We need a servo motor of our own in the 750 W class: 3000 rpm, fed by a 200 V three-phase servo drive. Machine builders bolt it on as one axis of a machine or robot, and today we resell someone else's at a thin margin. It has to drop into the usual 80 mm mounting: square flange, four M6 bolts on a 90 mm circle with their heads behind the flange, 70 h7 pilot 3 mm high, and a 19 h6 shaft standing 35 mm out with a slot for a 6 x 6 x 25 key. Behind the mounting face I can give you 155 mm, and 60 mm above the shaft centreline, not counting the leads. Keep it under 3.5 kg.

It runs at full power all day on a 250 mm aluminium plate in 40 °C air, with peaks of 7.16 N m for a few seconds. Belts pull 245 N sideways at the middle of the shaft end, and couplings push 98 N along it. The drive needs 2500 lines a turn with an index, and the rotor's position at power-up. Dust and hose water must stay out (IP65), the shaft opening and the plugs excepted. Both leads are 300 mm long with plugs. Power leads get torn off in the field, so a fitter must be able to change one without opening the motor body.

Plan on 100,000 a year, built in our own plant. We have lines and a tool room, so good tooling is fine if it takes money out of each motor. Factory cost should stay under 70 dollars. How you make it and who supplies what is up to you.

---

**1. What 750 W behind an 80 mm flange asks for**

- Rated torque is 750 W / 314 rad/s = 2.39 N m, held all day. The peak is three times that.
- The side load acts 17.5 mm ahead of the mounting face, so the front bearing carries more than 245 N.
- Flange, pilot, shaft end and key are given. M6 socket heads are 10 mm across, so behind the flange the body must stay inside a 40 mm radius at the corners.

**2. Magnets strong enough for the length**

I choose a permanent-magnet rotor with NdFeB magnets. The rotor is 41 mm across and the stack 49 mm long, so the rated shear at its surface is 2.39 / (2 x 6.5e-5 m³) = 18 kPa.

Ferrite magnets are cheaper but have about a third of the remanence. The stack would grow to about 150 mm, and the body has only 155 mm in all.

**3. A stator that opens for winding**

Twelve teeth with one coil each keep the end turns short. Each coil has 68 turns of 0.63 mm wire, 0.68 mm over the enamel. They fill 24.7 of the 36.7 mm² beside a tooth, or 67%.

A closed ring wound by needle needs a lane of about 3 mm between coils, where I have 1 mm. That leaves 26 mm² and asks for 95% fill, which round wire can't reach. So each sheet is a chain: the yoke is sheared behind eleven slots up to a 0.5 mm hinge, and right through at the twelfth. The stack is opened flat, wound and rolled up.

Each phase has two parallel paths of two coils. I estimate 17.5 V per phase at 1000 rpm, which gives 3 x 17.5 / 104.7 = 0.50 N m/A. At 3000 rpm that is 91 V between lines, well inside a 200 V supply.

**4. Smooth running from one rotor die**

Twelve slots and ten poles cog every 6°. Two magnet rows staggered by 3° cancel most of it. The pole pattern on each rotor sheet is turned by 1.5° from the tongue that clocks it on the shaft, so one stack turned end for end gives the whole 3°. The cost aim decides this: one sheet outline serves both rows.

A 0.3 mm glass-fibre sleeve holds the magnets and carries no eddy currents. It leaves a 0.5 mm running gap. Brass rings close the ends and give metal to drill at balancing.

**5. A housing that grips the stator and clears the bolts**

The section is 80 mm across flats 49 mm wide, with corners relieved to a 39 mm radius. That leaves 1 mm to each M6 head. A full square would block them.

The housing is extruded 6061-T6. A die-cast one with 1° of draft over 89.5 mm would lose 1.6 mm of the 2.1 mm corner wall.

It is warmed to 160 °C and shrunk on the stack with 0.07 to 0.19 mm, plus retaining compound. Aluminium outgrows steel by about 11 µm/m per K, so the loosest fit lasts to 0.07 / (73.8 x 11e-6) = 86 K of rise, a frame near 105 °C. The tightest fit loads the corner walls to an estimated 215 MPa, under the alloy's 240 and still to be tested.

**6. Bearings and shaft**

A 6204 is the natural front bearing, as its 20 mm bore passes over the 19 mm shaft end. A 6202 sits 85.5 mm behind it.

- Front reaction: 245 x (85.5 + 30.5) / 85.5 = 332 N. Rear: 87 N.
- With 98 N of thrust the front bearing's equivalent load is about 400 N against a rating near 13 kN. Fatigue life is beyond 100,000 hours, so grease sets the real life.
- The C45 shaft is weakest at the circlip groove, 19 mm across: 8.6 MPa bending and 5.3 MPa torsion, about 13 MPa combined before the notch effect.

The front bearing locates the rotor. Inward thrust passes from circlip to bearing to a retainer plate on three M3 screws, 33 N each. The rear bearing floats under a wave washer.

**7. An encoder that ignores the frame's growth**

2500 lines at a 15.3 mm radius have a pitch of 38 µm, so the optical gap must be small: 0.15 mm as set out.

A disc straight on the motor shaft, read from the frame, is simpler. But between front bearing and disc the frame outgrows the shaft by 107 x 11e-6 x 70 = 0.08 mm, half the gap. So disc and reading head share two 6800 bearings of their own, and a 0.3 mm leaf tether stops the head from turning. An index gives the home mark. Three commutation tracks give the rotor's position at power-up to within 60 electrical degrees, which is enough to start the motor.

**8. Outlets, leads and water**

- The power lead ends in a keyed plug that passes through a window in the housing into a header on the connection board. Two screws free the cover. A soldered lead would mean opening the body.
- The power lead leaves toward the shaft, so its cover is only 13 mm high. The encoder lead leaves straight up and needs bend room above its outlet.
- A crimp ring behind each grommet takes the pull.
- O-rings of 1.5 mm cord seal three seams, in a space of 1.2 mm. The outlet gaskets are squeezed from 1.2 to 0.95 mm.
- The wrapped terminals come within 1.6 mm of the housing, so insulating tape goes round them.

**9. Making 100,000 a year**

- Front shield, rear shield, encoder cap, encoder body: die-cast A380, machined only at fits, seats and holes.
- Housing: sawn from the extrusion, bored, drilled, tapped, painted.
- Stator and rotor sheets: progressive dies that lock the stack with half-sheared pegs.
- Bearing cover, retainer, balance rings, tether: stamped.
- Shaft: turned, keyway milled, fits ground. Disc hub: turned in one chucking.
- Tooth insulators, power cover, encoder outlet: moulded PBT-GF30, drafted.
- Grommets: moulded nitrile. Gaskets: cut from nitrile sheet. Label: cut from polyester film.
- Connection board and encoder board: FR4, with their parts soldered on.
- Bought: bearings, magnets, wire, film, O-rings, screws, code disc, mask, lamp, receiver, connectors.

**10. Assembly and service**

1. Wind the opened stator, roll it up, solder the connection board, tape and varnish.
2. Shrink the housing on it and drive the clocking pin.
3. Plug in the power lead, screw down its earth terminal, close the cover.
4. Build the rotor, balance it, fit the bearings, front shield and bearing cover.
5. Screw on the rear shield with shim and wave washer, then guide the rotor in from the front.
6. Slide on the finished encoder, set the electrical zero with a pin spanner, tighten the hub, then the tether.
7. Plug in the encoder lead, fit cap and label, test.

The encoder comes out once the cap is off.

**11. Check against the brief**

- 750 W at 3000 rpm, 200 V: to be tested. 5.1 A gives 2.55 N m by estimate.
- 7.16 N m peak: to be tested. The estimate is 7.3 N m at 15.3 A, only 2% over.
- 245 N and 98 N on the shaft: met, with 332 N on the front bearing, rated near 13 kN, and 13 MPa in the shaft. Even a notch factor of 5 makes that 65 MPa, where C45 bears over 200 MPa in reversed bending.
- Mounting, pilot, shaft and key: met; bolt heads clear by 1 mm. The 19 h6 runs 32 mm from the tip to the pilot's face, and the last 3 mm is 20 mm across.
- Length: met, 138.3 of 155 mm. Height: met, 53 of 60 mm. Mass: met, about 2.8 of 3.5 kg.
- Continuous duty at 40 °C: to be tested. The copper loses about 3 x 5.1² x 0.68 = 53 W when hot. I expect the frame near 90 °C and the winding near 110 °C.
- 2500 lines and index: met by the disc's tracks; signal quality to be tested.
- Position at power-up: not met yet. The tracks give a sector of 60 electrical degrees, enough to start the motor, but the lead has only three signal pairs, for A, B and index, so the board must send the sector over them first. The circuit for that isn't in the model yet: a line driver that switches from sector to A, B and index must be added, and the buyer must say whether the drive can read it; the absolute angle within a turn is known only after the index has passed.
- IP65: to be tested. The shaft passes an open gap with no lip seal.
- Leads: met, 300 mm each. Power lead changed from outside: met.
- 100,000 a year: the processes suit it; line rates to be tested.
- 70 dollars: open, not costed. Supplier prices, material and line time must be summed before release. The single rotor outline, cast shields, extruded housing and missing lip seal serve it.

Still open: above a frame of about 105 °C the loosest stator fit relies on its compound, whose hot grip at peak torque has to be worked out. There is no temperature sensor, so the drive must limit the current; unless the buyer confirms an overload trip that suits this winding, a thermistor must go in.

design.py (build123d, millimetres) builds the pieces and their assembly, and ends with product, the parts list, where each made piece names the folder of its shop programs. Its other words: bodies: what moves as one, the first standing still; joins: how the copies of a body hold; joints: a tree, each at 0 in the pose drawn; cables: drawn only; order: each copy with the way it comes from, and how far; show: about six seconds of the product at work; stands: false if it is held, hung or bolted down; mounted: what a wall, door or bench holds; beside: lies by the product; in_place: wound, tied or threaded where it sits; yearly: how many are made in a year; spec: the ratings, loads, sizes and flows of such a product; drives: what moves each axis; tools: tool points with their payload; tolerances: datums, sizes and fits that matter, by piece. Part 1 of 2:

FILE: design.py
"""AC servo motor: 80 mm frame, 750 W, 200 V, 3000 rpm, with a 2500-line optical encoder.

Pieces on the motor's axis are built with that axis as Z, pointing to the cap, and Y up.
Sizes that end in _AT are distances behind the mounting face.
"""
import functools
import math

from build123d import *


# Mounting face: 80 mm servo flange for four M6 bolts, pilot 70 h7
FRAME = 80
AXIS_HEIGHT = FRAME / 2
BODY_LENGTH = 138.3
FLANGE_T = 8
FLANGE_R = 5
BOLT_CIRCLE = 90
BOLT_HOLE = 6.6
PILOT_D = 70
PILOT_H = 3

# Section of the body, and the seams along it
FLAT_W = 49
WAIST_R = 39
LUG_R = 2.5
ROOT_R = 1.5
HOUSING_AT = 11.5
REAR_AT = 101
CAP_AT = 107.5
TIE = (21, 35.3)  # shield screws, repeated every quarter turn
CAP_TIE = (-TIE[0], TIE[1])  # cap screws, in the other four lugs
NOTCH_W = 8.4
LUG_CORE, LUG_CORE_D = (-19.5, 35.6), 4.8  # lightens the lugs that take no screw

# Shop allowances and threads
STOCK = 0.5
DRAFT = 1
CORE_DRAFT = 3
CAST_R = 0.8
LEAD_IN = 0.5
PITCH = {2: 0.4, 3: 0.5, 4: 0.7}
CLEARANCE = {2: 2.4, 3: 3.4, 4: 4.5}

# Bearings: 6204-2RS C3 locates the rotor, 6202-2RS C3 floats
FRONT_BORE, FRONT_OD, FRONT_W = 20, 47, 14
REAR_BORE, REAR_OD, REAR_W = 15, 35, 11
FRONT_SIZES = FRONT_BORE, FRONT_OD, FRONT_W, 28.6, 8  # with the inner ring's land and the balls
REAR_SIZES = REAR_BORE, REAR_OD, REAR_W, 21.4, 6
FRONT_BEARING_AT = 6
REAR_BEARING_AT = 93
BEARING_FIT = 0.01  # the journals lie between k5 and m5
FLOAT_PLAY = 0.02
WAVE_OD, WAVE_ID, WAVE_T, WAVE_H = 34.6, 29, 0.4, 1.7  # 3 high when free
SHIM_ID, SHIM_T = 28, 0.5
CLIP_GROOVE, CLIP_SLOT, CLIP_T = 19, 1.3, 1.2  # DIN 471

# Spigots with radial O-rings
SEAT_D = 74
CAP_SEAT_D = 70
SPIGOT_PLAY = 0.04
SPIGOT_L, REAR_SPIGOT_L = 5, 4.3  # in the cap, and in the housing behind the phase plug
CORD = 1.5
GROOVE_W, GROOVE_DEPTH = 2, 1.2
GROOVE_OFF, REAR_GROOVE_OFF = 1.5, 0.8

# Front shield, and the dished cover in its recess that an oil seal's carrier may replace
RECESS_D, DISH_AT = 66, 3
DISH_D, DISH_ANGLE, DISH_R = 50, 80, 0.7
DISH_T = 0.8
RECESS_DEPTH = DISH_AT + DISH_T
SHAFT_GAP_D = 21.5
FRONT_NOTCH_DEPTH = 5.7
SCREW_CIRCLE = 58
SINK_D = 5.6
DIMPLE_D, DIMPLE_H, DIMPLE_ANGLE, DIMPLE_R = 5, 1.1, 70, 0.3  # a head seats on its rounded rim, and its flat floor is pierced
DIMPLE_PATCH, DIMPLE_ROOM = 6.6, 7
FRONT_WEB = 2.2
FRONT_HUB_D = 53
RIM_ID = 68
SHOULDER_D = 41  # bears on the outer ring only
RIB_W, SCREW_RIB_W = 2.5, 7
DISH_SCREW_L, DISH_THREAD = 8, 8.5
RETAINER_OD, RETAINER_ID, RETAINER_T = 66, 40, 2.5
RETAINER_AT = FRONT_BEARING_AT + FRONT_W
RETAINER_GAP = 0.25  # the plate bears on the outer ring first
RETAINER_SCREW_L, RETAINER_SEAT, RETAINER_HEAD_D = 16, 6.6, 6  # its own screws lie under the cover

# Housing
HOUSING_L = REAR_AT - HOUSING_AT
EXTRUDED_BORE = 72.5  # what is left of it is the stator's shoulder
STATOR_SEAT_D, STATOR_SHOULDER_L = 73.8, 3
FRONT_SEAT_L = 9
TIE_THREAD = 10.5
WINDOW_PLAY, WINDOW_R = 0.5, 1.25  # round the phase plug, under the power cover
EARTH_AT, EARTH_Y, EARTH_TURN = 93.9, 5.1, 25  # the earth screw, beside that plug
PIN_D, PIN_L, PIN_AT = 3, 4, 80  # clocks the stator, under the power gasket

# Rear shield
REAR_T = CAP_AT - REAR_AT
REAR_HUB_D = 40
REAR_WEB = 3
REAR_RIM_ID = 63
REAR_HOLE = 26
ENCODER_AT = 111
ENCODER_CIRCLE = 53
SCREW_BOSS_D, SCREW_BOSS_H = 7, 2.5

# Encoder cap
CAP_L = BODY_LENGTH - CAP_AT
CAP_END_T = 3
CAP_EDGE_R = 1.5
CAP_NOTCH_DEPTH = 6
CAP_SCREW_AT = 133.5
CAP_CORE, CAP_CORE_D = (20, 34.7), 4.8  # lightens the lugs behind the notches

# Shaft: 19 h6 end with a DIN 6885 keyway
SHAFT_D = 19
SHAFT_OUT, SHAFT_USABLE = 35, 32
TIP_CHAMFER = 0.8
CENTRE_D, CENTRE_MOUTH, CENTRE_DEPTH = 2.5, 3.2, 5
KEY_W, KEY_H, KEY_L, KEYWAY_DEPTH = 6, 6, 25, 3.5
KEYWAY_FIT = 0.015  # the middle of N9
COLLAR_D, CORE_SEAT_D, REAR_COLLAR_D, STUB_D = 26, 22, 19, 7
HUB_AT, STUB_END_AT, STUB_THREAD = 106, 117, 8.5
TAPPED_CENTRE, RELIEF_D, RELIEF_L = 5.3, 3.2, 2.6  # DIN 332-2 D M3
CORE_FIT = 0.04
GUIDE_W, GUIDE_DEPTH, GUIDE_PLAY = 5, 1.2, 0.1  # the groove that clocks the rotor's stacks

# Stator: a chain of twelve teeth, wound while it lies open and then rolled up
SLOTS, TURNS, WIRE, ENAMEL = 12, 68, 0.63, 0.025
SHEET_T, SHEETS = 0.5, 98
STACK_L = SHEETS * SHEET_T
STACK_AT = 33
STACK_END = STACK_AT + STACK_L
STATOR_BORE = 42
SHRINK_FIT = 0.1  # between the smallest stack and the smallest seat
STATOR_D = STATOR_SEAT_D + SHRINK_FIT
TOOTH_W, SHOE_R, YOKE_R = 6, 22, 32.6
SLOT_MOUTH, SLOT_R = 3, 0.4
HINGE_T, HINGE_HOLE, JOINT_VEE = 0.5, 0.6, 0.6
HINGE_L = 2  # the relief is a slot along the rim, so that the hinge bends over a length
JOINT_GAP = 0.02  # the sheared faces touch, and are drawn this far apart
LOCK_D, LOCK_H, STATOR_LOCK_R = 1.5, 0.25, 27  # half-sheared pegs lock each sheet to the next
TAB, TAB_R, TAB_L = (1.4, 2.4), 33.4, 2
LINER_T, LINER_OVER, LINER_LAP = 0.2, 2.5, 3
COIL_GAP = 1  # takes the lapped film of both coils
SADDLE_H, SADDLE_R, SADDLE_POCKET = 3, 0.7, (3, 7, 1.5)
INNER_CHEEK, OUTER_CHEEK, CHEEK_POST = (10.6, 1, 6.5), (16, 2.6, 6), (6.6, 2.2, 8.3)
TERMINAL_D, TERMINAL_L, TERMINAL_DEPTH, TERMINAL_SPOT, TERMINAL_HOLE = 1, 8, 3, (5.2, 33.8), 1.3
BOARD_T = 1.6
RING_BOARD_OD, RING_BOARD_ID = 71.6, 44.6
RING_BOARD_AT = STACK_END + CHEEK_POST[2]
TAPE_W, TAPE_T, TAPE_AT = 9, 0.15, 86  # between the live terminals and the housing

# Phase header on the connection board, and the power lead's plug in it
PHASE_PITCH, PHASE_Y = 3, -3.5
HEADER, HEADER_MOUTH_R = (9.8, 9.5, 4.2), 32.5
TAIL_D, TAIL_HOLE, TAIL_OUT, TAIL_ROWS = 0.8, 1.1, 0.7, (27.5, 24.3)
SILO_W, SILO_L, PHASE_PLUG_T = 2.4, 4, 3.8
PHASE_PLUG_AT = RING_BOARD_AT + BOARD_T + HEADER[2] / 2

# Rotor: 10 poles in two rows, staggered by half a cogging period
POLES = 10
STAGGER = 3
ROTOR_D, SLEEVE_T = 41, 0.3
ROTOR_CORE_D, ROTOR_LOCK_R = 33, 13.8
POLE_RIB = (0.8, 0.6)
MAGNET_W, MAGNET_EDGE = 9.3, 3.1
MAGNET_L = STACK_L / 2
GLUE, GLUE_PLAY = 0.03, 0.1  # a bond that is pressed, and one that is slid on
BALANCE_T = 3
BALANCE_AT = STACK_AT - BALANCE_T
SLEEVE_L = STACK_L + 2 * BALANCE_T

# Encoder: it runs on two 6800 bearings of its own, and a leaf tether keeps it from turning.
# Heights are from the tether's seat on the rear shield
SMALL_BORE, SMALL_OD, SMALL_W = 10, 19, 5
SMALL_SIZES = SMALL_BORE, SMALL_OD, SMALL_W, 12.9, 2.4
SMALL_PLAY, SPACER_T = 0.02, 1  # all four rings are slid on, and bonded with retaining compound
TETHER, TETHER_W, TETHER_T, TETHER_R = (36, 48), 2.5, 0.3, 3
PLATE_W, PLATE_Z, PLATE_T = 41, 3, 2.5
NOSE_D, LIP_Z, LIP_T, LIP_HOLE = 22.5, 6.6, 1, 16.6
POST_R, POST_D, POST_THREAD, BOARD_Z = 25, 5.5, 4.4, 11.7
OPTIC_R, LAND_D, LAND_Z = 14.5, 9, 8.5
LAMP_D, LAMP_H, LAMP_FLANGE, LAMP_HOLE = 4.7, 5, (5.4, 0.3), 4.8  # TO-46
LAMP_LEG_R, LAMP_LEG_SPAN, LAMP_LEG_D, LAMP_LEG_HOLE = 21.5, 2.54, 0.45, 0.8
MASK_W, MASK_T, OPTIC_GAP = 7, 0.5, 0.15
DISC_OD, DISC_ID, DISC_T = 33, 14, 1
DISC_Z = LAND_Z + MASK_T + OPTIC_GAP
# Radius and width of the tracks; all lie in the lamp's 4 mm beam and on the receiver's 3.1 mm die
COUNT_TRACK, INDEX_TRACK, POLE_TRACK, POLE_TRACK_STEP = (15.3, 0.9), (14.55, 0.3), (14.15, 0.25), 0.4
HUB_SHOULDER_D, HUB_FLANGE_D, HUB_FLANGE_Z, HUB_TOP_Z = 12.4, 18, 8, 11
SPANNER_D, SPANNER_DEPTH, SPANNER_R = 1.2, 1, 4.2  # a pin spanner turns the hub to the electrical zero
RECEIVER_W, RECEIVER_T = 5, 1
BOARD_D, BOARD_HOLE, BOARD_NOTCH_W = 58, 10, 6.4
ENCODER_BOARD_AT = ENCODER_AT + BOARD_Z
SOCKET, SOCKET_R = (14.5, 4.05, 4.25), 15  # JST GH, nine ways

# Power outlet
COVER, COVER_R = (22, 23.5), 1.2
COVER_H, COVER_AT, COVER_DRAFT = 13, 88, 4
COVER_WALL = 2
COVER_SCREW_Y, COVER_SEAT, COVER_NOTCH_W = 8.3, 10, 7
COVER_BOSS_W, COVER_BULGE_W, COVER_BULGE_Z = 7.4, 9.4, 8.5  # round a screw, and round its head
POWER_D, POWER_Z = 7, 6.5
GROMMET_W = 9
GASKET_T, GASKET_GAP = 1.2, 0.95
SKIRT, GASKET_ROOM = 0.7, 0.2  # each gasket lies in a rebate, with room to spread
GASKET_WEB, GASKET_OPEN_AT = 1.3, 86.5
FOOT_W = 4.8
POWER_RING = (8.8, POWER_D, 2.5)  # crimped on the jacket behind the grommet
CORE_D = 1.8  # one 0.75 mm2 core of the power lead
POWER_BORE = 6.6  # of the free grommet

# Encoder outlet
OUTLET = (14, 19)
OUTLET_H, OUTLET_AT, OUTLET_R = 8, 130, 2
OUTLET_SCREWS = [(-4.7, 7.1), (4.7, -7.1)]
OUTLET_SEAT, OUTLET_NOTCH_W = 5, 4.8
SIGNAL_D, SIGNAL_HOLE = 6.3, 6.8
BUSH, BUSH_SEAT_D = (9.8, 5.8, 3.5), 9.6  # the free grommet, squeezed by a fifth between lead and seat
OUTLET_CORE, OUTLET_CORE_SPOT = (6, 2.2), (2.3, 7)
SIGNAL_RING, RING_POCKET = (7.6, SIGNAL_D, 3), 8  # crimped on the jacket, and shut in between cap and gasket

# Label, leads and plugs
LABEL, LABEL_T, LABEL_R = (41, 24), 0.15, 2
LABEL_AT, LABEL_UP = 73, 3.5
LEAD_L, LEAD_BEND, SIGNAL_BEND = 300, 23, 20
PIN_PITCH = 4.2
POWER_PLUG_W, SIGNAL_PLUG_W, CLAMP = 10, 14, (19, 20)

BASE = (Align.CENTER, Align.CENTER, Align.MIN)
MIDDLE = [(0, 0)]


def polar(radius, angle):
    return radius * math.cos(math.radians(angle)), radius * math.sin(math.radians(angle))


def lean(height, angle):
    return height * math.tan(math.radians(angle))


def quarters(spot):
    x, y = spot
    return [(x, y), (-y, x), (-x, -y), (y, -x)]


def inset(size, margin):
    return [side - 2 * margin for side in size]


def section(*corners):
    """Half section of a round feature from (r, z) or (r, z, fillet) corners."""
    with BuildSketch(Plane.XZ) as sketch:
        Polygon(*[c[:2] for c in corners], align=None)
        for r, z, radius in (c for c in corners if len(c) == 3):
            fillet(sketch.vertices().sort_by_distance((r, z, 0))[0], radius)
    return sketch.sketch


def drafted(sketch, start, end, angle=DRAFT):
    """The sketch at height start, narrowing by the draft angle toward height end."""
    neutral = Plane((0, 0, start), z_dir=(0, 0, end - start))
    prisms = [Solid.extrude(Pos(0, 0, start) * face, (0, 0, end - start)) for face in sketch.faces()]
    return [prism.draft([f for f in prism.faces() if abs(f.normal_at().Z) < 0.5], neutral, angle) for prism in prisms]


def rounded(size, radius):
    with BuildSketch() as sketch:
        RectangleRounded(*size, radius)
    return sketch.sketch


def cones(diameter, spots, start, end, angle=DRAFT):
    """Round bosses or cored holes: the diameter at height start, narrowing toward height end."""
    height = abs(end - start)
    return [Solid.make_cone(diameter / 2, diameter / 2 - lean(height, angle), height, Plane((*spot, start), x_dir=(1, 0, 0), z_dir=(0, 0, end - start))) for spot in spots]


def notches(spot, width, count, reach=8):
    """U-shaped notches round screws, open to the nearest side."""
    with BuildSketch() as sketch:
        with Locations(*[Rot(0, 0, 360 / count * k) * Pos(spot[0], spot[1] + reach / 2) for k in range(count)]):
            SlotCenterToCenter(reach, width, rotation=90)
    return sketch.sketch


def blind_thread(size, depth):
    """A tapped hole from z = 0 downward, drilled 2 pitches deeper."""
    core, drilled = (size - PITCH[size]) / 2, depth + 2 * PITCH[size]
    with BuildPart() as hole:
        revolve(section((0, 0), (size / 2, 0), (size / 2, -depth), (core, -depth), (core, -drilled), (0, -drilled - lean(core, 20))), Axis.Z)
    return hole.part


def spigot(diameter, root, tip, groove=GROOVE_OFF):
    """Outline of a spigot from its root to its tip, with the O-ring groove and a lead-in."""
    r, way = (diameter - SPIGOT_PLAY) / 2, math.copysign(1, tip - root)
    near, far, floor = root + way * groove, root + way * (groove + GROOVE_W), diameter / 2 - GROOVE_DEPTH
    return [(r, root), (r, near), (floor, near), (floor, far), (r, far), (r, tip - way * LEAD_IN), (r - LEAD_IN, tip)]


@functools.cache
def body_outline():
    """The square with relieved corners that housing, shields and cap share."""
    with BuildSketch() as sketch:
        Rectangle(FRAME, FLAT_W)
        Rectangle(FLAT_W, FRAME)
        Circle(WAIST_R)
        fillet([v for v in sketch.vertices() if math.hypot(v.X, v.Y) > FRAME / 2], LUG_R)
        fillet([v for v in sketch.vertices() if math.hypot(v.X, v.Y) < FRAME / 2], ROOT_R)
    return sketch.sketch


# ---------------------------------------------------------------- frame

FRONT_END = RETAINER_AT - RETAINER_GAP
DISH_SPOTS, RETAINER_SPOTS = ([polar(SCREW_CIRCLE / 2, first + 120 * k) for k in range(3)] for first in (90, 30))
RECESS = [(RECESS_D / 2 + LEAD_IN, -PILOT_H), (RECESS_D / 2, LEAD_IN - PILOT_H), (RECESS_D / 2, RECESS_DEPTH)]
BOLT_SPOTS = [polar(BOLT_CIRCLE / 2, 45 + 90 * k) for k in range(4)]


def front_notches():
    return drafted(notches(TIE, NOTCH_W, 4), -STOCK, FRONT_NOTCH_DEPTH, CORE_DRAFT)


@functools.cache
def front_shield_casting():
    top, floor = FRONT_END + STOCK, RECESS_DEPTH + FRONT_WEB
    with BuildPart() as casting:
        add(drafted(rounded((FRAME, FRAME), FLANGE_R), -STOCK, FLANGE_T))
        add(drafted(body_outline(), -STOCK, HOUSING_AT + STOCK))
        add(cones(PILOT_D + 3 * STOCK, MIDDLE, -STOCK, -PILOT_H - STOCK, CORE_DRAFT))
        add(cones(SEAT_D + 3 * STOCK, MIDDLE, HOUSING_AT + STOCK, top, 2))
        # the recess, the opening and the bearing's pocket
        mouth, recess, opening = -PILOT_H - STOCK, RECESS_D / 2 - STOCK / 2, SHOULDER_D / 2 - STOCK / 2
        pocket, front, seat = FRONT_OD / 2 - STOCK / 2, RECESS_DEPTH - STOCK, FRONT_BEARING_AT + STOCK
        revolve(section((0, mouth), (recess, mouth), (recess - lean(front - mouth, 2), front, CAST_R), (opening - lean(seat - front, 2), front), (opening, seat),
                        (pocket - lean(top - seat, 2), seat, CAST_R), (pocket, top), (0, top)), Axis.Z, mode=Mode.SUBTRACT)
        # six pockets between the hub and the rim leave a rib for each screw
        with BuildSketch() as pockets:
            Circle(RIM_ID / 2)
            Circle(FRONT_HUB_D / 2 - 0.5, mode=Mode.SUBTRACT)
            with PolarLocations(SCREW_CIRCLE / 2, 6, 30):
                Rectangle(FRAME / 4, SCREW_RIB_W, mode=Mode.SUBTRACT)
            fillet(pockets.vertices(), 2)
        add(drafted(pockets.sketch, top, floor, 2), mode=Mode.SUBTRACT)
        fillet(casting.edges().filter_by_position(Axis.Z, floor - 0.01, floor + 0.01).filter_by(Plane.XY), CAST_R)
        add(front_notches(), mode=Mode.SUBTRACT)
        add(cones(LUG_CORE_D, quarters(LUG_CORE), HOUSING_AT + STOCK, FRONT_WEB + STOCK, CORE_DRAFT), mode=Mode.SUBTRACT)
    return casting.part


def make_front_shield():
    with BuildPart() as shield:
        add(front_shield_casting())
        # recess, pilot and mounting face
        edge = PILOT_D / 2
        revolve(section((0, RECESS_DEPTH), *RECESS[::-1], (edge - LEAD_IN, -PILOT_H), (edge, LEAD_IN - PILOT_H), (edge, 0), (FRAME, 0), (FRAME, -2 * PILOT_H), (0, -2 * PILOT_H)), Axis.Z, mode=Mode.SUBTRACT)
        # spigot, bearing seat and its shoulder
        bore = FRONT_OD / 2
        revolve(section((FRAME, HOUSING_AT), *spigot(SEAT_D, HOUSING_AT, FRONT_END), (bore + LEAD_IN, FRONT_END), (bore, FRONT_END - LEAD_IN), (bore, FRONT_BEARING_AT),
                        (0, FRONT_BEARING_AT), (0, 2 * FRONT_END), (FRAME, 2 * FRONT_END)), Axis.Z, mode=Mode.SUBTRACT)
        Hole(SHOULDER_D / 2)
        with Locations(*BOLT_SPOTS):
            Hole(BOLT_HOLE / 2)
        with Locations(*quarters(TIE)):
            Hole(CLEARANCE[4] / 2)
        with Locations(*[Pos(*spot, RECESS_DEPTH) * Rot(180, 0, 0) for spot in RETAINER_SPOTS]):
            CounterBoreHole(CLEARANCE[3] / 2, RETAINER_HEAD_D / 2, RETAINER_SEAT - RECESS_DEPTH, FRONT_END)
        with Locations(*[Pos(*spot, RECESS_DEPTH) * Rot(180, 0, 0) for spot in DISH_SPOTS]):
            add(blind_thread(3, DISH_THREAD), mode=Mode.SUBTRACT)
            Cone(0, DIMPLE_ROOM / 2, DIMPLE_ROOM / 2, align=(Align.CENTER, Align.CENTER, Align.MAX), mode=Mode.SUBTRACT)
    return shield.part


def embossed(root, height, angle, radius, rim):
    """Half section of the cover's sheet with its middle pressed along Z by height, from a root radius and at an angle."""
    top, shift = root - abs(height) / math.tan(math.radians(angle)), math.copysign(lean(DISH_T, angle / 2), height)
    small, large = (radius, radius + DISH_T) if height > 0 else (radius + DISH_T, radius)
    return section((0, height), (top, height, small), (root, 0, large), (rim, 0), (rim, DISH_T), (root + shift, DISH_T, small), (top + shift, height + DISH_T, large), (0, height + DISH_T))


@functools.cache
def bearing_cover_pressing(rim):
    with BuildPart() as dimple:
        revolve(embossed(DIMPLE_D / 2, DIMPLE_H, DIMPLE_ANGLE, DIMPLE_R, DIMPLE_PATCH / 2), Axis.Z)
    with BuildPart() as pressing:
        revolve(embossed(DISH_D / 2, -DISH_AT, DISH_ANGLE, DISH_R, rim), Axis.Z)
        with Locations(*DISH_SPOTS):
            Hole(DIMPLE_PATCH / 2)
            add(dimple.part)
    return pressing.part


DISH_OD = RECESS_D - 0.6


def make_bearing_cover():
    with BuildPart() as cover:
        add(bearing_cover_pressing(DISH_OD / 2))
        Hole(SHAFT_GAP_D / 2)
        with Locations(*DISH_SPOTS):
            Hole(CLEARANCE[3] / 2)
    return cover.part


def make_bearing_retainer():
    with BuildPart() as plate:
        with BuildSketch():
            Circle(RETAINER_OD / 2)
            Circle(RETAINER_ID / 2, mode=Mode.SUBTRACT)
        extrude(amount=RETAINER_T)
        with Locations(*RETAINER_SPOTS):
            Hole(3 / 2)
    return plate.part


STATOR_SHOULDER = STACK_END - HOUSING_AT
HOUSING_FRONT_BORE = [(SEAT_D / 2 + LEAD_IN, 0), (SEAT_D / 2, 2 * LEAD_IN), (SEAT_D / 2, FRONT_SEAT_L), (STATOR_SEAT_D / 2, FRONT_SEAT_L + 2 * LEAD_IN),
                      (STATOR_SEAT_D / 2, STATOR_SHOULDER), (EXTRUDED_BORE / 2, STATOR_SHOULDER)]
HOUSING_REAR_BORE = [(SEAT_D / 2 + LEAD_IN, HOUSING_L), (SEAT_D / 2, HOUSING_L - 2 * LEAD_IN),
                     (SEAT_D / 2, STATOR_SHOULDER + STATOR_SHOULDER_L), (EXTRUDED_BORE / 2, STATOR_SHOULDER + STATOR_SHOULDER_L)]
WINDOW = (HEADER[0] + 2 * WINDOW_PLAY, PHASE_PLUG_T + 2 * WINDOW_PLAY)
TOP_THREADS = [(-COVER_SCREW_Y, COVER_AT - HOUSING_AT), (COVER_SCREW_Y, COVER_AT - HOUSING_AT), (EARTH_Y, EARTH_AT - HOUSING_AT)]


def make_housing():
    with BuildPart() as housing:
        extrude(body_outline(), HOUSING_L)
        # spigot seats, and the stator's seat from the front down to its shoulder
        revolve(section((0, 0), *HOUSING_FRONT_BORE, *HOUSING_REAR_BORE[::-1], (0, HOUSING_L)), Axis.Z, mode=Mode.SUBTRACT)
        with Locations(*[Pos(x, y, 0) * Rot(180, 0, 0) for x, y in quarters(TIE)], *[Pos(x, y, HOUSING_L) for x, y in quarters(TIE) + quarters(CAP_TIE)]):
            add(blind_thread(4, TIE_THREAD), mode=Mode.SUBTRACT)
        # window for the phase plug, threads for the cover and the earth screw, and the hole for the stator's pin
        with BuildSketch(Plane.XZ.offset(-FRAME / 2)):
            with Locations((PHASE_Y, PHASE_PLUG_AT - HOUSING_AT)):
                RectangleRounded(*WINDOW, WINDOW_R)
            with Locations(*TOP_THREADS):
                Circle(3 / 2)
            with Locations((0, PIN_AT - HOUSING_AT)):
                Circle(PIN_D / 2)
        extrude(amount=FRAME / 8, mode=Mode.SUBTRACT)
    return housing.part


REAR_HUB_END = REAR_BEARING_AT - REAR_AT
REAR_FLOOR = REAR_HUB_END + REAR_W + WAVE_H + SHIM_T
ENCODER_SEAT = ENCODER_AT - REAR_AT
ENCODER_SPOTS = [(0, ENCODER_CIRCLE / 2), (0, -ENCODER_CIRCLE / 2)]
REAR_SPIGOT = spigot(SEAT_D, 0, -REAR_SPIGOT_L, REAR_GROOVE_OFF)


@functools.cache
def rear_shield_casting():
    deck = ENCODER_SEAT - SCREW_BOSS_H
    web, tip, nose, back = deck - REAR_WEB, -REAR_SPIGOT_L - STOCK, REAR_HUB_END - STOCK, REAR_T + SPIGOT_L + STOCK
    with BuildPart() as casting:
        add(drafted(body_outline(), -STOCK, REAR_T + STOCK))
        add(cones(SEAT_D + 3 * STOCK, MIDDLE, -STOCK, tip, 2))
        add(cones(CAP_SEAT_D + 3 * STOCK, MIDDLE, REAR_T + STOCK, back, 2))
        # bearing hub in the room behind the connection board
        hub = REAR_HUB_D / 2
        revolve(section((0, nose), (hub, nose), (hub + lean(web - nose, CORE_DRAFT), web), (0, web)), Axis.Z)
        revolve(section((hub + lean(tip - nose, CORE_DRAFT), tip), (RIM_ID / 2, tip), (RIM_ID / 2 - lean(web - tip, CORE_DRAFT), web, 1.5),
                        (hub + lean(web - nose, CORE_DRAFT), web, 1.5)), Axis.Z, mode=Mode.SUBTRACT)
        # the encoder's recess, with two bosses for the tether
        recess = REAR_RIM_ID / 2 - STOCK / 2
        revolve(section((0, back), (recess, back), (recess - lean(back - deck, CORE_DRAFT), deck, CAST_R), (0, deck)), Axis.Z, mode=Mode.SUBTRACT)
        add(drafted(notches(ENCODER_SPOTS[0], SCREW_BOSS_D, 2, reach=4.5), deck, ENCODER_SEAT + STOCK, CORE_DRAFT))
        # ribs
        with BuildSketch() as ribs:
            with PolarLocations((REAR_HUB_D + RIM_ID) / 4, 6):
                Rectangle((RIM_ID - REAR_HUB_D) / 2 + 2, RIB_W)
        add(drafted(ribs.sketch, web, web - RIB_W, CORE_DRAFT))
        # the bearing's pocket, and the way for the encoder's nose
        pocket, floor = REAR_OD / 2 - STOCK / 2, REAR_FLOOR - STOCK
        revolve(section((0, nose), (pocket, nose), (pocket - lean(floor - nose, 2), floor, 0.8), (0, floor)), Axis.Z, mode=Mode.SUBTRACT)
        add(cones(REAR_HOLE, MIDDLE, deck, floor, CORE_DRAFT), mode=Mode.SUBTRACT)
    return casting.part


def make_rear_shield():
    bore, tip, back = (REAR_OD + FLOAT_PLAY) / 2, -REAR_SPIGOT_L, REAR_T + SPIGOT_L
    with BuildPart() as shield:
        add(rear_shield_casting())
        # toward the stator: seat, spigot and bearing pocket
        revolve(section((FRAME, 0), *REAR_SPIGOT, (RIM_ID / 2 - 1, tip), (RIM_ID / 2 - 1, REAR_HUB_END), (bore + LEAD_IN, REAR_HUB_END), (bore, REAR_HUB_END + LEAD_IN),
                        (bore, REAR_FLOOR), (0, REAR_FLOOR), (0, 2 * REAR_HUB_END), (FRAME, 2 * REAR_HUB_END)), Axis.Z, mode=Mode.SUBTRACT)
        # toward the cap: seat, spigot, and the tether's seat
        revolve(section((FRAME, REAR_T), *spigot(CAP_SEAT_D, REAR_T, back), (REAR_RIM_ID / 2, back), (REAR_RIM_ID / 2, ENCODER_SEAT), (0, ENCODER_SEAT),
                        (0, 2 * back), (FRAME, 2 * back)), Axis.Z, mode=Mode.SUBTRACT)
        with Locations(*quarters(TIE), *quarters(CAP_TIE)):
            Hole(CLEARANCE[4] / 2)
        with Locations(*ENCODER_SPOTS):
            Hole(3 / 2)
    return shield.part


CAP_BORE = [(CAP_SEAT_D / 2 + LEAD_IN, 0), (CAP_SEAT_D / 2, 2 * LEAD_IN), (CAP_SEAT_D / 2, SPIGOT_L + 1), (CAP_SEAT_D / 2 - 1, SPIGOT_L + 1)]
# The outlet stands square on the cap's drafted top: its Z is up and its X points to the cap's end
OUTLET_PLANE = Plane((0, FRAME / 2 - lean(OUTLET_AT - CAP_AT + STOCK, DRAFT), OUTLET_AT - CAP_AT),
                     x_dir=(0, -math.sin(math.radians(DRAFT)), math.cos(math.radians(DRAFT))), z_dir=(0, math.cos(math.radians(DRAFT)), math.sin(math.radians(DRAFT))))
OUTLET_THREAD = 3.6


def cap_notches():
    return drafted(notches(TIE, NOTCH_W, 4), -STOCK, CAP_NOTCH_DEPTH, CORE_DRAFT)


@functools.cache
def encoder_cap_casting():
    mouth, roof = CAP_SEAT_D / 2 - STOCK, CAP_L - CAP_END_T
    with BuildPart() as casting:
        add(drafted(body_outline(), -STOCK, CAP_L))
        fillet(casting.faces().sort_by(Axis.Z)[-1].edges(), CAP_EDGE_R)
        revolve(section((0, -STOCK), (mouth, -STOCK), (mouth - lean(roof + STOCK, 2), roof, 1.5), (0, roof)), Axis.Z, mode=Mode.SUBTRACT)
        # notches for the heads of the shield's screws, and the cored holes behind them
        add(cap_notches(), mode=Mode.SUBTRACT)
        add(cones(CAP_CORE_D, quarters(CAP_CORE), CAP_NOTCH_DEPTH, roof - 3, 1.5), mode=Mode.SUBTRACT)
        # the screw holes are cored from both ends, and drilled through
        seat = CAP_SCREW_AT - CAP_AT
        add(cones(CLEARANCE[4] - 0.3, quarters(CAP_TIE), -STOCK, seat / 2 - 0.5, 1.5), mode=Mode.SUBTRACT)
        add(cones(CLEARANCE[4] - 0.3, quarters(CAP_TIE), seat, seat / 2 + 1.5, 1.5), mode=Mode.SUBTRACT)
        for turn in range(4):
            with BuildSketch() as corner:
                with Locations(Rot(0, 0, 90 * turn) * Pos(CAP_TIE[0] - NOTCH_W / 2, CAP_TIE[1] + NOTCH_W / 2)):
                    RectangleRounded(2 * NOTCH_W, 2 * NOTCH_W, NOTCH_W / 2)
            add(drafted(corner.sketch, CAP_L, seat, CORE_DRAFT), mode=Mode.SUBTRACT)
    return casting.part


def make_encoder_cap():
    pocket, hole, floor = RING_POCKET / 2, SIGNAL_HOLE / 2, -SIGNAL_RING[2]
    with BuildPart() as lead_way:
        revolve(section((0, 0), (pocket, 0), (pocket, floor), (hole, floor - lean(pocket - hole, 20)), (hole, -FRAME / 8), (0, -FRAME / 8)), Axis.Z)
    with BuildPart() as cap:
        add(encoder_cap_casting())
        revolve(section((FRAME, 0), *CAP_BORE, (0, SPIGOT_L + 1), (0, -SPIGOT_L), (FRAME, -SPIGOT_L)), Axis.Z, mode=Mode.SUBTRACT)
        with Locations(*quarters(CAP_TIE)):
            Hole(CLEARANCE[4] / 2)
        with Locations(OUTLET_PLANE):
            add(lead_way.part, mode=Mode.SUBTRACT)
            with Locations(*OUTLET_SCREWS):
                add(blind_thread(2, OUTLET_THREAD), mode=Mode.SUBTRACT)
    return cap.part


# ---------------------------------------------------------------- stator

HALF_SLOT = 180 / SLOTS


def slot_side(radius, gap):
    """How far from a tooth's middle one is half a gap short of the slot's middle."""
    return lean(radius, HALF_SLOT) - gap / 2 / math.cos(math.radians(HALF_SLOT))


@functools.cache
def slot_corners():
    """One slot beside the tooth that stands along +Y, open to the bore, as (x, y, radius)."""
    inside = STATOR_BORE / 2 - 2
    half = [(slot_side(inside, SLOT_MOUTH), inside, 0), (slot_side(SHOE_R, SLOT_MOUTH), SHOE_R, SLOT_R), (TOOTH_W / 2, SHOE_R, SLOT_R), (TOOTH_W / 2, YOKE_R, SLOT_R)]
    other = [(*tuple(Vector(-x, y).rotate(Axis.Z, -2 * HALF_SLOT))[:2], r) for x, y, r in half]
    return [*half, (slot_side(YOKE_R, 0), YOKE_R, SLOT_R), *other[::-1]]


@functools.cache
def stator_outline():
    """The rim, with the notch that the pin is driven down into."""
    with BuildSketch() as sketch:
        Circle(STATOR_D / 2)
        with Locations((0, FRAME / 2)):
            RectangleRounded(PIN_D + 0.1, 2 * PIN_L, 0.3, mode=Mode.SUBTRACT)
    return sketch.sketch


TEETH = [360 / SLOTS * k for k in range(SLOTS)]
# The yoke is sheared behind each slot: eleven times up to a hinge at the rim, and once right through, in a vee that lines up the chain's ends
HINGE_R = STATOR_D / 2 - HINGE_T - HINGE_HOLE / 2
HINGE_TURNS = [turn + HALF_SLOT for turn in TEETH]
END_TURN = HINGE_TURNS.pop(SLOTS // 2 - 1)  # between two pairs of coils, so that no wire crosses it
HINGE_CUT = [(0, YOKE_R), (0, HINGE_R - 0.4 * HINGE_HOLE)]
END_CUT = [HINGE_CUT[0], *((x, HINGE_R - JOINT_VEE * k) for x, k in ((0, 3), (JOINT_VEE, 2), (0, 1))), HINGE_CUT[1]]
STATOR_LOCKS = [polar(STATOR_LOCK_R, 90 + turn) for turn in TEETH]


def interlocked(sheet, spots):
    """The sheet with a peg above and a pit below at each spot."""
    with BuildPart() as locked:
        add(sheet)
        with Locations(*spots):
            Cylinder(LOCK_D / 2, SHEET_T + LOCK_H, align=BASE)
            Cylinder(LOCK_D / 2, LOCK_H, align=BASE, mode=Mode.SUBTRACT)
    return locked.part


def make_stator_lamination():
    with BuildSketch() as slot:
        Polygon(*[c[:2] for c in slot_corners()[::-1]], align=None)
        fillet([v for v in slot.vertices() if math.hypot(v.X, v.Y) > STATOR_BORE / 2], SLOT_R)
    with BuildPart() as lamination:
        with BuildSketch():
            add(stator_outline())
            Circle(STATOR_BORE / 2, mode=Mode.SUBTRACT)
            with PolarLocations(0, SLOTS):
                add(slot.sketch, mode=Mode.SUBTRACT)
            with PolarLocations(TAB_R, SLOTS):
                SlotOverall(TAB[1], TAB[0], mode=Mode.SUBTRACT)
            with Locations(*[Rot(0, 0, turn) * Pos(0, HINGE_R) for turn in HINGE_TURNS]):
                SlotOverall(HINGE_L, HINGE_HOLE, mode=Mode.SUBTRACT)
            with Locations(polar(STATOR_D / 2, 90 + END_TURN)):
                SlotCenterToCenter(STATOR_D - 2 * HINGE_R, HINGE_HOLE, rotation=90 + END_TURN, mode=Mode.SUBTRACT)
            for cut, turns in ((HINGE_CUT, HINGE_TURNS), (END_CUT, [END_TURN])):
                with Locations(*[Rot(0, 0, turn) for turn in turns]):
                    Polygon(*[(x + JOINT_GAP / 2, y) for x, y in cut], *[(x - JOINT_GAP / 2, y) for x, y in cut[::-1]], align=None, mode=Mode.SUBTRACT)
        extrude(amount=SHEET_T)
    return interlocked(lamination.part, STATOR_LOCKS)


def coil_side(film, radius):
    """Section of one side of a coil, with so much film round it."""
    flank, low, high, gap = TOOTH_W / 2 + LINER_T - film, SHOE_R + LINER_T - film, YOKE_R - LINER_T + film, COIL_GAP - 2 * film
    with BuildSketch() as side:
        Polygon((flank, low), (slot_side(low, gap), low), (slot_side(high, gap), high), (flank, high), align=None)
        fillet(side.vertices(), radius)
    return side.sketch


def make_slot_liner():
    # film right round one side of a coil, about the stack's middle; its two flaps are folded over the wound wire, and are drawn as one lap
    middle = (SHOE_R + YOKE_R) / 2
    with BuildPart() as liner:
        with BuildSketch():
            add(coil_side(LINER_T, SLOT_R))
            with Locations((slot_side(middle, COIL_GAP - 2 * LINER_T), middle)):
                Rectangle(2 * LINER_T, LINER_LAP, rotation=-HALF_SLOT)
            add(coil_side(0, 0.15), mode=Mode.SUBTRACT)
        extrude(amount=STACK_L / 2 + LINER_OVER, both=True)
    return liner.part


def saddle_pocket():
    return drafted(Pos(0, STATOR_LOCK_R) * rounded(SADDLE_POCKET[:2], 0.8), 0, SADDLE_POCKET[2], 2)


@functools.cache
def make_tooth_insulator():
    # a saddle on the tooth's end, with two cheeks that keep the wire in, a post for the board, and a tab that sits in the stack
    with BuildPart() as insulator:
        with Locations((0, (SHOE_R + YOKE_R) / 2, 0)):
            Box(TOOTH_W, YOKE_R - SHOE_R + 1, SADDLE_H, align=BASE)
        fillet(insulator.edges().filter_by(Axis.Y).group_by(Axis.Z)[-1], SADDLE_R)
        add(drafted(Pos(0, SHOE_R - INNER_CHEEK[1] / 2) * rounded(INNER_CHEEK[:2], 0.4), 0, INNER_CHEEK[2], 0.5))
        add(drafted(Pos(0, YOKE_R + OUTER_CHEEK[1] / 2) * rounded(OUTER_CHEEK[:2], 1.2), 0, OUTER_CHEEK[2]))
        add(drafted(Pos(0, YOKE_R + OUTER_CHEEK[1] / 2) * rounded(CHEEK_POST[:2], 0.6), OUTER_CHEEK[2], CHEEK_POST[2]))
        with BuildSketch() as tab:
            with Locations((0, TAB_R)):
                SlotOverall(TAB[1] - 0.1, TAB[0] - 0.1, rotation=90)
        add(drafted(tab.sketch, 0, -TAB_L, 2))
        # room for the last sheet's peg, and the terminal pin's hole
        add(saddle_pocket(), mode=Mode.SUBTRACT)
        with Locations((*TERMINAL_SPOT, OUTER_CHEEK[2])):
            Hole(TERMINAL_D / 2, TERMINAL_DEPTH)
    return insulator.part


def make_terminal_pin():
    # the knurl that grips in the insulator is left out
    with BuildPart() as pin:
        Cylinder(TERMINAL_D / 2, TERMINAL_L, align=BASE)
        chamfer(pin.edges().filter_by(GeomType.CIRCLE), 0.3)
    return pin.part


WIRE_D = WIRE + 2 * ENAMEL
WRAP_Z = OUTER_CHEEK[2] + 0.3


def make_coil():
    # the turns are drawn as one body about the stack's middle, with the end that is wrapped on the terminal pin
    eye_w, eye_l = TOOTH_W + 2 * LINER_T, STACK_L + 2 * SADDLE_H
    (x, y), wrap, eye = TERMINAL_SPOT, STACK_L / 2 + WRAP_Z, TERMINAL_D / 2 + GLUE
    with BuildPart() as coil:
        for radius in (SHOE_R + LINER_T + 0.1, YOKE_R - LINER_T - 0.1):
            build = slot_side(radius, COIL_GAP) - eye_w / 2
            with BuildSketch(Plane.XZ.offset(-radius)):
                RectangleRounded(eye_w + 2 * build, eye_l + 2 * build, SADDLE_R + build)
        loft(ruled=True)
        with BuildSketch(Plane.XZ):
            RectangleRounded(eye_w, eye_l, SADDLE_R)
        extrude(amount=-FRAME / 2, mode=Mode.SUBTRACT)
        with BuildSketch(Plane.XY.offset(wrap)):
            with Locations((x, y)):
                Circle(eye + WIRE_D)
                Circle(eye, mode=Mode.SUBTRACT)
        extrude(amount=2 * WIRE_D)
        with BuildSketch(Plane.XZ.offset(0.3 - y)):
            with Locations((x - eye - WIRE_D / 2, wrap + 0.4)):
                Circle(WIRE / 2)
        extrude(amount=2)
    return coil.part


TAIL_SPOTS = [(PHASE_Y + PHASE_PITCH * (1 - k), TAIL_ROWS[k % 2]) for k in range(3)]  # U, V, W


def make_connection_board():
    with BuildPart() as board:
        with BuildSketch():
            Circle(RING_BOARD_OD / 2)
            Circle(RING_BOARD_ID / 2, mode=Mode.SUBTRACT)
            with PolarLocations(0, SLOTS):
                with Locations(TERMINAL_SPOT):
                    Circle(TERMINAL_HOLE / 2, mode=Mode.SUBTRACT)
            with Locations(*TAIL_SPOTS):
                Circle(TAIL_HOLE / 2, mode=Mode.SUBTRACT)
        extrude(amount=BOARD_T)
    return board.part


def make_terminal_tape():
    # stuck round the board's rim and the rear cheeks, from one side of the phase plug to the other, and varnished with the winding
    seat = RING_BOARD_OD / 2 + GLUE
    with BuildPart() as tape:
        with BuildSketch():
            Circle(seat + TAPE_T)
            Circle(seat, mode=Mode.SUBTRACT)
            with Locations((PHASE_Y, 0)):
                Rectangle(WINDOW[0], FRAME / 2, align=(Align.CENTER, Align.MIN), mode=Mode.SUBTRACT)
        extrude(amount=TAPE_W)
    return tape.part


def silos(width):
    """Three square ways in a row along X, keyed by two cut corners on the first."""
    with BuildSketch(Plane.XZ) as ways:
        with GridLocations(PHASE_PITCH, 0, 3, 1):
            Rectangle(width, width)
        chamfer(ways.vertices().group_by(Axis.X)[0], width / 4)
    return ways.sketch


def make_phase_header():
    # about the middle of its mouth, which opens toward +Y
    with BuildPart() as header:
        Box(*HEADER, align=(Align.CENTER, Align.MAX, Align.CENTER))
        extrude(silos(SILO_W + 0.1), SILO_L + 0.5, mode=Mode.SUBTRACT)
        with BuildSketch(Plane.XY.offset(-HEADER[2] / 2)):
            with Locations(*[(x - PHASE_Y, y - HEADER_MOUTH_R) for x, y in TAIL_SPOTS]):
                Circle(TAIL_D / 2)
        extrude(amount=-BOARD_T - TAIL_OUT)
    return header.part


def make_phase_plug():
    # its back lies flush with the housing's top
    with BuildPart() as plug:
        Box(HEADER[0], FRAME / 2 - HEADER_MOUTH_R, PHASE_PLUG_T, align=(Align.CENTER, Align.MIN, Align.CENTER))
        chamfer(plug.edges().filter_by(Axis.Y), 0.4)
        extrude(silos(SILO_W), SILO_L)
        with BuildSketch(Plane.XZ.offset(HEADER_MOUTH_R - FRAME / 2)):
            with GridLocations(PHASE_PITCH, 0, 3, 1):
                Rectangle(SILO_W, SILO_W)
        extrude(amount=3, mode=Mode.SUBTRACT)
    return plug.part


# ---------------------------------------------------------------- rotor

# The shaft's steps from the tip to the encoder: (diameter, where the step ends)
SHAFT_STEPS = [(SHAFT_D, SHAFT_USABLE - SHAFT_OUT), (FRONT_BORE + BEARING_FIT, RETAINER_AT), (COLLAR_D, BALANCE_AT), (CORE_SEAT_D + CORE_FIT, BALANCE_AT + SLEEVE_L + 1),
               (REAR_COLLAR_D, REAR_BEARING_AT), (REAR_BORE + BEARING_FIT, HUB_AT), (STUB_D - 0.02, STUB_END_AT)]
STEP_CHAMFER, STEP_R = 0.3, 0.4


def shaft_outline(steps=SHAFT_STEPS):
    """(r, z) corners from tip to stub: a chamfer on each step's edge, and a radius in its root."""
    corners = [(SHAFT_D / 2 - TIP_CHAMFER, -SHAFT_OUT), (steps[0][0] / 2, TIP_CHAMFER - SHAFT_OUT)]
    for (before, z), (after, _) in zip(steps, steps[1:]):
        if after - before > 2:
            corners += [(before / 2, z, STEP_R), (after / 2 - STEP_CHAMFER, z), (after / 2, z + STEP_CHAMFER)]
        elif after > before:
            corners += [(before / 2, z), (after / 2, z + 2 * LEAD_IN)]
        else:
            corners += [(before / 2, z - STEP_CHAMFER), (before / 2 - STEP_CHAMFER, z), (after / 2, z, STEP_R)]
    r = steps[-1][0] / 2
    return [*corners, (r, STUB_END_AT - STEP_CHAMFER), (r - STEP_CHAMFER, STUB_END_AT)]


def make_shaft():
    with BuildPart() as shaft:
        revolve(section((0, -SHAFT_OUT), *shaft_outline(), (0, STUB_END_AT)), Axis.Z)
        # circlip groove
        revolve(section((CLIP_GROOVE / 2, FRONT_BEARING_AT), (FRONT_BORE, FRONT_BEARING_AT), (FRONT_BORE, FRONT_BEARING_AT - CLIP_SLOT), (CLIP_GROOVE / 2, FRONT_BEARING_AT - CLIP_SLOT)), Axis.Z, mode=Mode.SUBTRACT)
        # centre hole
        cone = (CENTRE_MOUTH - CENTRE_D) / 2 / math.tan(math.radians(30))
        revolve(section((0, -SHAFT_OUT), (CENTRE_MOUTH / 2, -SHAFT_OUT), (CENTRE_D / 2, cone - SHAFT_OUT), (CENTRE_D / 2, CENTRE_DEPTH - SHAFT_OUT),
                        (0, CENTRE_DEPTH + lean(CENTRE_D / 2, 20) - SHAFT_OUT)), Axis.Z, mode=Mode.SUBTRACT)
        # keyway, open at the tip
        with BuildSketch(Plane.XZ.offset(SHAFT_D / 2 - KEYWAY_DEPTH)):
            with Locations((0, -SHAFT_OUT)):
                SlotOverall(2 * KEY_L, KEY_W - KEYWAY_FIT, rotation=90)
        extrude(amount=KEY_H, mode=Mode.SUBTRACT)
        # guide groove along the core's seat, open at the rear
        with BuildSketch(Plane.XZ.offset(CORE_SEAT_D / 2 - GUIDE_DEPTH)):
            with Locations((0, (STACK_AT + REAR_BEARING_AT) / 2)):
                SlotCenterToCenter(REAR_BEARING_AT - STACK_AT, GUIDE_W, rotation=90)
        extrude(amount=2 * GUIDE_DEPTH, mode=Mode.SUBTRACT)
        # tapped centre for the hub screw: the cone lies outside the thread
        with Locations((0, 0, STUB_END_AT)):
            add(blind_thread(3, STUB_THREAD), mode=Mode.SUBTRACT)
        cone, relief = (TAPPED_CENTRE - RELIEF_D) / 2 / math.tan(math.radians(30)), STUB_END_AT - RELIEF_L
        revolve(section((0, STUB_END_AT), (TAPPED_CENTRE / 2, STUB_END_AT), (RELIEF_D / 2, STUB_END_AT - cone), (RELIEF_D / 2, relief), (0, relief - lean(RELIEF_D / 2, 20))), Axis.Z, mode=Mode.SUBTRACT)
    return shaft.part


# The poles lie half the stagger off the tongue, so that one stack, turned end for end, gives the whole of it
ROTOR_LOCKS = [polar(ROTOR_LOCK_R, 90 + 72 * k) for k in range(5)]


@functools.cache
def rotor_face():
    with BuildSketch() as bore:
        Circle(CORE_SEAT_D / 2)
        with Locations((0, GUIDE_DEPTH - 0.2 - CORE_SEAT_D / 2)):
            RectangleRounded(GUIDE_W - GUIDE_PLAY, GUIDE_W, 0.25, align=(Align.CENTER, Align.MAX), mode=Mode.SUBTRACT)
    with BuildSketch() as sketch:
        Circle(ROTOR_CORE_D / 2)
        with PolarLocations(ROTOR_CORE_D / 2, POLES, 180 / POLES + STAGGER / 2):
            RectangleRounded(2 * POLE_RIB[1], POLE_RIB[0], 0.3)
        add(bore.sketch, mode=Mode.SUBTRACT)
    return sketch.sketch


def make_rotor_lamination():
    # punched from a strip of its own, as the press gives one piece a stroke
    with BuildPart() as lamination:
        extrude(rotor_face(), SHEET_T)
    return interlocked(lamination.part, ROTOR_LOCKS)


def make_rotor_end_lamination():
    # its holes take the last sheet's pegs, and so end the stack
    with BuildPart() as lamination:
        extrude(rotor_face(), SHEET_T)
        with Locations(*ROTOR_LOCKS):
            Hole(LOCK_D / 2)
    return lamination.part


BALANCE_D = ROTOR_D - 2 * (SLEEVE_T + GLUE)


def make_magnet():
    # crowned, so that the field round the gap is nearly a sine
    seat, half = ROTOR_CORE_D / 2 + GLUE, MAGNET_W / 2
    foot = math.sqrt(seat**2 - half**2)
    with BuildPart() as magnet:
        with BuildSketch():
            with BuildLine():
                ThreePointArc((foot, half), (seat, 0), (foot, -half))
                Line((foot, -half), (foot + MAGNET_EDGE, -half))
                ThreePointArc((foot + MAGNET_EDGE, -half), (BALANCE_D / 2, 0), (foot + MAGNET_EDGE, half))
                Line((foot + MAGNET_EDGE, half), (foot, half))
            make_face()
        extrude(amount=MAGNET_L, dir=(0, 0, 1))
    return magnet.part


def make_balance_ring():
    # the holes drilled at balancing differ from rotor to rotor, and are left out
    with BuildPart() as ring:
        Cylinder(BALANCE_D / 2, BALANCE_T, align=BASE)
        Hole(CORE_SEAT_D / 2)
        chamfer(ring.faces().sort_by(Axis.Z)[0].inner_wires()[0].edges(), LEAD_IN)
    return ring.part


def make_magnet_sleeve():
    # glass-fibre tape, wound under tension over the magnets and both rings; its resin bonds it to them
    with BuildPart() as sleeve:
        Cylinder(ROTOR_D / 2, SLEEVE_L, align=BASE)
        Hole(ROTOR_D / 2 - SLEEVE_T)
    return sleeve.part


# ---------------------------------------------------------------- encoder

POST_SPOTS = quarters(polar(POST_R, 45))
FOOT_SPOTS = [(TETHER[0] / 2, 0), (-TETHER[0] / 2, 0)]
OPTIC_SPOT = (0, -OPTIC_R)
LAMP_LEGS = [(-LAMP_LEG_SPAN / 2, -LAMP_LEG_R), (LAMP_LEG_SPAN / 2, -LAMP_LEG_R)]
NOSE_Z = LIP_Z - 2 * SMALL_W - SPACER_T
BODY_BORE = [((SMALL_OD + SMALL_PLAY) / 2 + LEAD_IN, NOSE_Z), ((SMALL_OD + SMALL_PLAY) / 2, NOSE_Z + LEAD_IN), ((SMALL_OD + SMALL_PLAY) / 2, LIP_Z), (LIP_HOLE / 2, LIP_Z)]

@functools.cache
def tether_face():
    """A frame of four legs: it gives along the shaft and across it, and is stiff against turning."""
    with BuildSketch() as frame:
        RectangleRounded(*inset(TETHER, -TETHER_W / 2), TETHER_R + TETHER_W / 2)
        RectangleRounded(*inset(TETHER, TETHER_W / 2), TETHER_R - TETHER_W / 2, mode=Mode.SUBTRACT)
        for spots, pad in ((ENCODER_SPOTS, SCREW_BOSS_D), (FOOT_SPOTS, POST_D)):
            with Locations(*spots):
                Circle(pad / 2)
        fillet([v for v in frame.vertices() if 0.1 < min(abs(v.X), abs(v.Y)) < SCREW_BOSS_D / 2 - 0.1], 1)
        for spots, screw in ((ENCODER_SPOTS, 3), (FOOT_SPOTS, 2)):
            with Locations(*spots):
                Circle(CLEARANCE[screw] / 2, mode=Mode.SUBTRACT)
    return frame.sketch


def make_encoder_tether():
    with BuildPart() as tether:
        extrude(tether_face(), TETHER_T)
    return tether.part


def encoder_body_core():
    nose, floor, pocket = NOSE_Z - STOCK, LIP_Z - STOCK, SMALL_OD / 2 - STOCK / 2
    with BuildPart() as core:
        revolve(section((0, nose), (pocket, nose), (pocket - lean(floor - nose, 2), floor), (0, floor)), Axis.Z)
    return core.part


@functools.cache
def encoder_body_casting():
    deck = PLATE_Z + PLATE_T
    with BuildPart() as casting:
        add(drafted(rounded((PLATE_W, PLATE_W), POST_D / 2), PLATE_Z, deck, 2))
        # the bearings' nose and the tether's feet in front; the lip, the mask's land and the board's posts behind
        add(cones(NOSE_D, MIDDLE, PLATE_Z, NOSE_Z - STOCK, 1.5))
        add(cones(NOSE_D, MIDDLE, deck, LIP_Z + LIP_T, CORE_DRAFT))
        add(cones(LAND_D, [OPTIC_SPOT], deck, LAND_Z + STOCK, CORE_DRAFT))
        fillet([edge for face in casting.faces().filter_by(Plane.XY) for root in face.inner_wires() for edge in root.edges()], 0.5)
        add(cones(POST_D - 0.6, FOOT_SPOTS, PLATE_Z, TETHER_T, CORE_DRAFT))
        add(cones(POST_D - 0.2, POST_SPOTS, deck, BOARD_Z, 2))
        add(encoder_body_core(), mode=Mode.SUBTRACT)
        add(cones(LIP_HOLE - STOCK, MIDDLE, LAND_Z + STOCK, LIP_Z - STOCK, CORE_DRAFT), mode=Mode.SUBTRACT)
    return casting.part


def make_encoder_body():
    with BuildPart() as body:
        add(encoder_body_casting())
        # the bearings' bore and lip
        revolve(section((0, NOSE_Z - 1), (NOSE_D, NOSE_Z - 1), (NOSE_D, NOSE_Z), *BODY_BORE, (LIP_HOLE / 2, LAND_Z), (0, LAND_Z)), Axis.Z, mode=Mode.SUBTRACT)
        # the mask's land is milled to its height above the lip, which sets the gap to the disc
        with Locations((*OPTIC_SPOT, LAND_Z)):
            Cylinder(LAND_D, 2 * STOCK, align=BASE, mode=Mode.SUBTRACT)
            Hole(LAMP_HOLE / 2)
        with Locations(*[(*spot, BOARD_Z) for spot in POST_SPOTS]):
            add(blind_thread(2, POST_THREAD), mode=Mode.SUBTRACT)
        with Locations(*FOOT_SPOTS):
            Hole(2 / 2)
    return body.part


HUB_Z = HUB_AT - ENCODER_AT
HUB_FLOOR = STUB_END_AT - ENCODER_AT + 0.5
HUB_D, HUB_PILOT_D = SMALL_BORE - SMALL_PLAY, DISC_ID - 2 * GLUE_PLAY
HUB_OUTLINE = [(HUB_D / 2 - STEP_CHAMFER, HUB_Z), (HUB_D / 2, HUB_Z + STEP_CHAMFER), (HUB_D / 2, LIP_Z), (HUB_SHOULDER_D / 2, LIP_Z), (HUB_SHOULDER_D / 2, HUB_FLANGE_Z),
               (HUB_FLANGE_D / 2, HUB_FLANGE_Z), (HUB_FLANGE_D / 2, DISC_Z), (HUB_PILOT_D / 2, DISC_Z), (HUB_PILOT_D / 2, HUB_TOP_Z)]
SPANNER_SPOTS = [(SPANNER_R, 0), (-SPANNER_R, 0)]


def make_disc_hub():
    with BuildPart() as hub:
        revolve(section((0, HUB_FLOOR), (STUB_D / 2, HUB_FLOOR), (STUB_D / 2, HUB_Z + LEAD_IN), (STUB_D / 2 + LEAD_IN, HUB_Z), *HUB_OUTLINE, (0, HUB_TOP_Z)), Axis.Z)
        Hole(CLEARANCE[3] / 2)
        with Locations(*[(*spot, HUB_TOP_Z) for spot in SPANNER_SPOTS]):
            Hole(SPANNER_D / 2, SPANNER_DEPTH)
    return hub.part


def make_code_disc():
    # the pattern faces the mask
    with BuildPart() as disc:
        Cylinder(DISC_OD / 2, DISC_T, align=BASE)
        Hole(DISC_ID / 2)
        with BuildSketch():
            with PolarLocations(COUNT_TRACK[0], 100):
                Rectangle(COUNT_TRACK[1], 0.5)
            with Locations((INDEX_TRACK[0], 0)):
                Rectangle(INDEX_TRACK[1], 0.5)
            for track in range(3):  # commutation, 120 electrical degrees apart
                for pair in range(POLES // 2):
                    start = (pair + track / 3) * 720 / POLES
                    SlotArc(Edge.make_circle(POLE_TRACK[0] - POLE_TRACK_STEP * track, start_angle=start, end_angle=start + 360 / POLES), POLE_TRACK[1])
        extrude(amount=0.1, mode=Mode.SUBTRACT)
    return disc.part


def make_encoder_mask():
    with BuildPart() as mask:
        Box(MASK_W, MASK_W, MASK_T, align=BASE)
    return mask.part


def make_photo_receiver():
    with BuildPart() as chip:
        Box(RECEIVER_W, RECEIVER_W, RECEIVER_T, align=BASE)
    return chip.part


def make_encoder_lamp():
    # a TO-46 can with a lens, about its flange's seat; the legs leave its base, and are formed round the body and up to the board
    reach, knee, rise = LAMP_LEG_R - OPTIC_R, -1.5, BOARD_Z + BOARD_T + 1 - PLATE_Z
    with BuildPart() as lamp:
        Cylinder(LAMP_D / 2, LAMP_H, align=BASE)
        fillet(lamp.edges().sort_by(Axis.Z)[-1], 1.8)
        with BuildSketch():
            Circle(LAMP_FLANGE[0] / 2)
            with Locations(Rot(0, 0, -45) * Pos(LAMP_FLANGE[0] / 2, 0)):  # index tab
                Rectangle(2, 1)
        extrude(amount=-LAMP_FLANGE[1])
        for x, _ in LAMP_LEGS:
            with BuildLine() as leg:
                FilletPolyline((x, 0, 0), (x, 0, knee), (x, -reach, knee), (x, -reach, rise), radius=0.6)
            with BuildSketch(Plane(leg.line @ 0, z_dir=leg.line % 0)):
                Circle(LAMP_LEG_D / 2)
            sweep(path=leg.line)
    return lamp.part


def make_encoder_board():
    with BuildPart() as board:
        with BuildSketch():
            Circle(BOARD_D / 2)
            add(notches(ENCODER_SPOTS[0], BOARD_NOTCH_W, 2), mode=Mode.SUBTRACT)  # a driver's way to the tether's screws
            for diameter, spots in ((BOARD_HOLE, MIDDLE), (CLEARANCE[2], POST_SPOTS), (LAMP_LEG_HOLE, LAMP_LEGS)):
                with Locations(*spots):
                    Circle(diameter / 2, mode=Mode.SUBTRACT)
        extrude(amount=BOARD_T)
    return board.part


MATE = (SOCKET[0] - 2.4, SOCKET[1] - 1, SOCKET[2] - 1.4)


def make_board_socket():
    with BuildPart() as socket:
        Box(*SOCKET, align=BASE)
        with Locations((0, (SOCKET[1] - MATE[1]) / 2, SOCKET[2] / 2)):
            Box(*MATE, mode=Mode.SUBTRACT)
    return socket.part


def make_board_plug():
    with BuildPart() as plug:
        Box(MATE[0] - 0.1, MATE[1], MATE[2] - 0.1, align=(Align.CENTER, Align.MAX, Align.CENTER))
        Box(MATE[0] + 0.4, 2.6, SOCKET[2] - 0.2, align=(Align.CENTER, Align.MIN, Align.CENTER))
        with Locations((0, 1.3, SOCKET[2] / 2)):  # latch
            Box(5, 2, 1)
    return plug.part


# ---------------------------------------------------------------- outlets

COVER_SCREWS = [(0, COVER_SCREW_Y), (0, -COVER_SCREW_Y)]
COVER_ROOF = COVER_H - COVER_WALL
DOORWAY_W = GROMMET_W - 0.4


def arch(width):
    """The lead's doorway, seen along the lead, with sides that lean like the cover's."""
    x, y = polar(width / 2, COVER_DRAFT)
    foot = x + lean(POWER_Z + y - GASKET_GAP, COVER_DRAFT)
    with BuildSketch() as sketch:
        with BuildLine():
            Polyline((-x, POWER_Z + y), (-foot, GASKET_GAP), (foot, GASKET_GAP), (x, POWER_Z + y))
            ThreePointArc((x, POWER_Z + y), (0, POWER_Z + width / 2), (-x, POWER_Z + y))
        make_face()
    return sketch.sketch
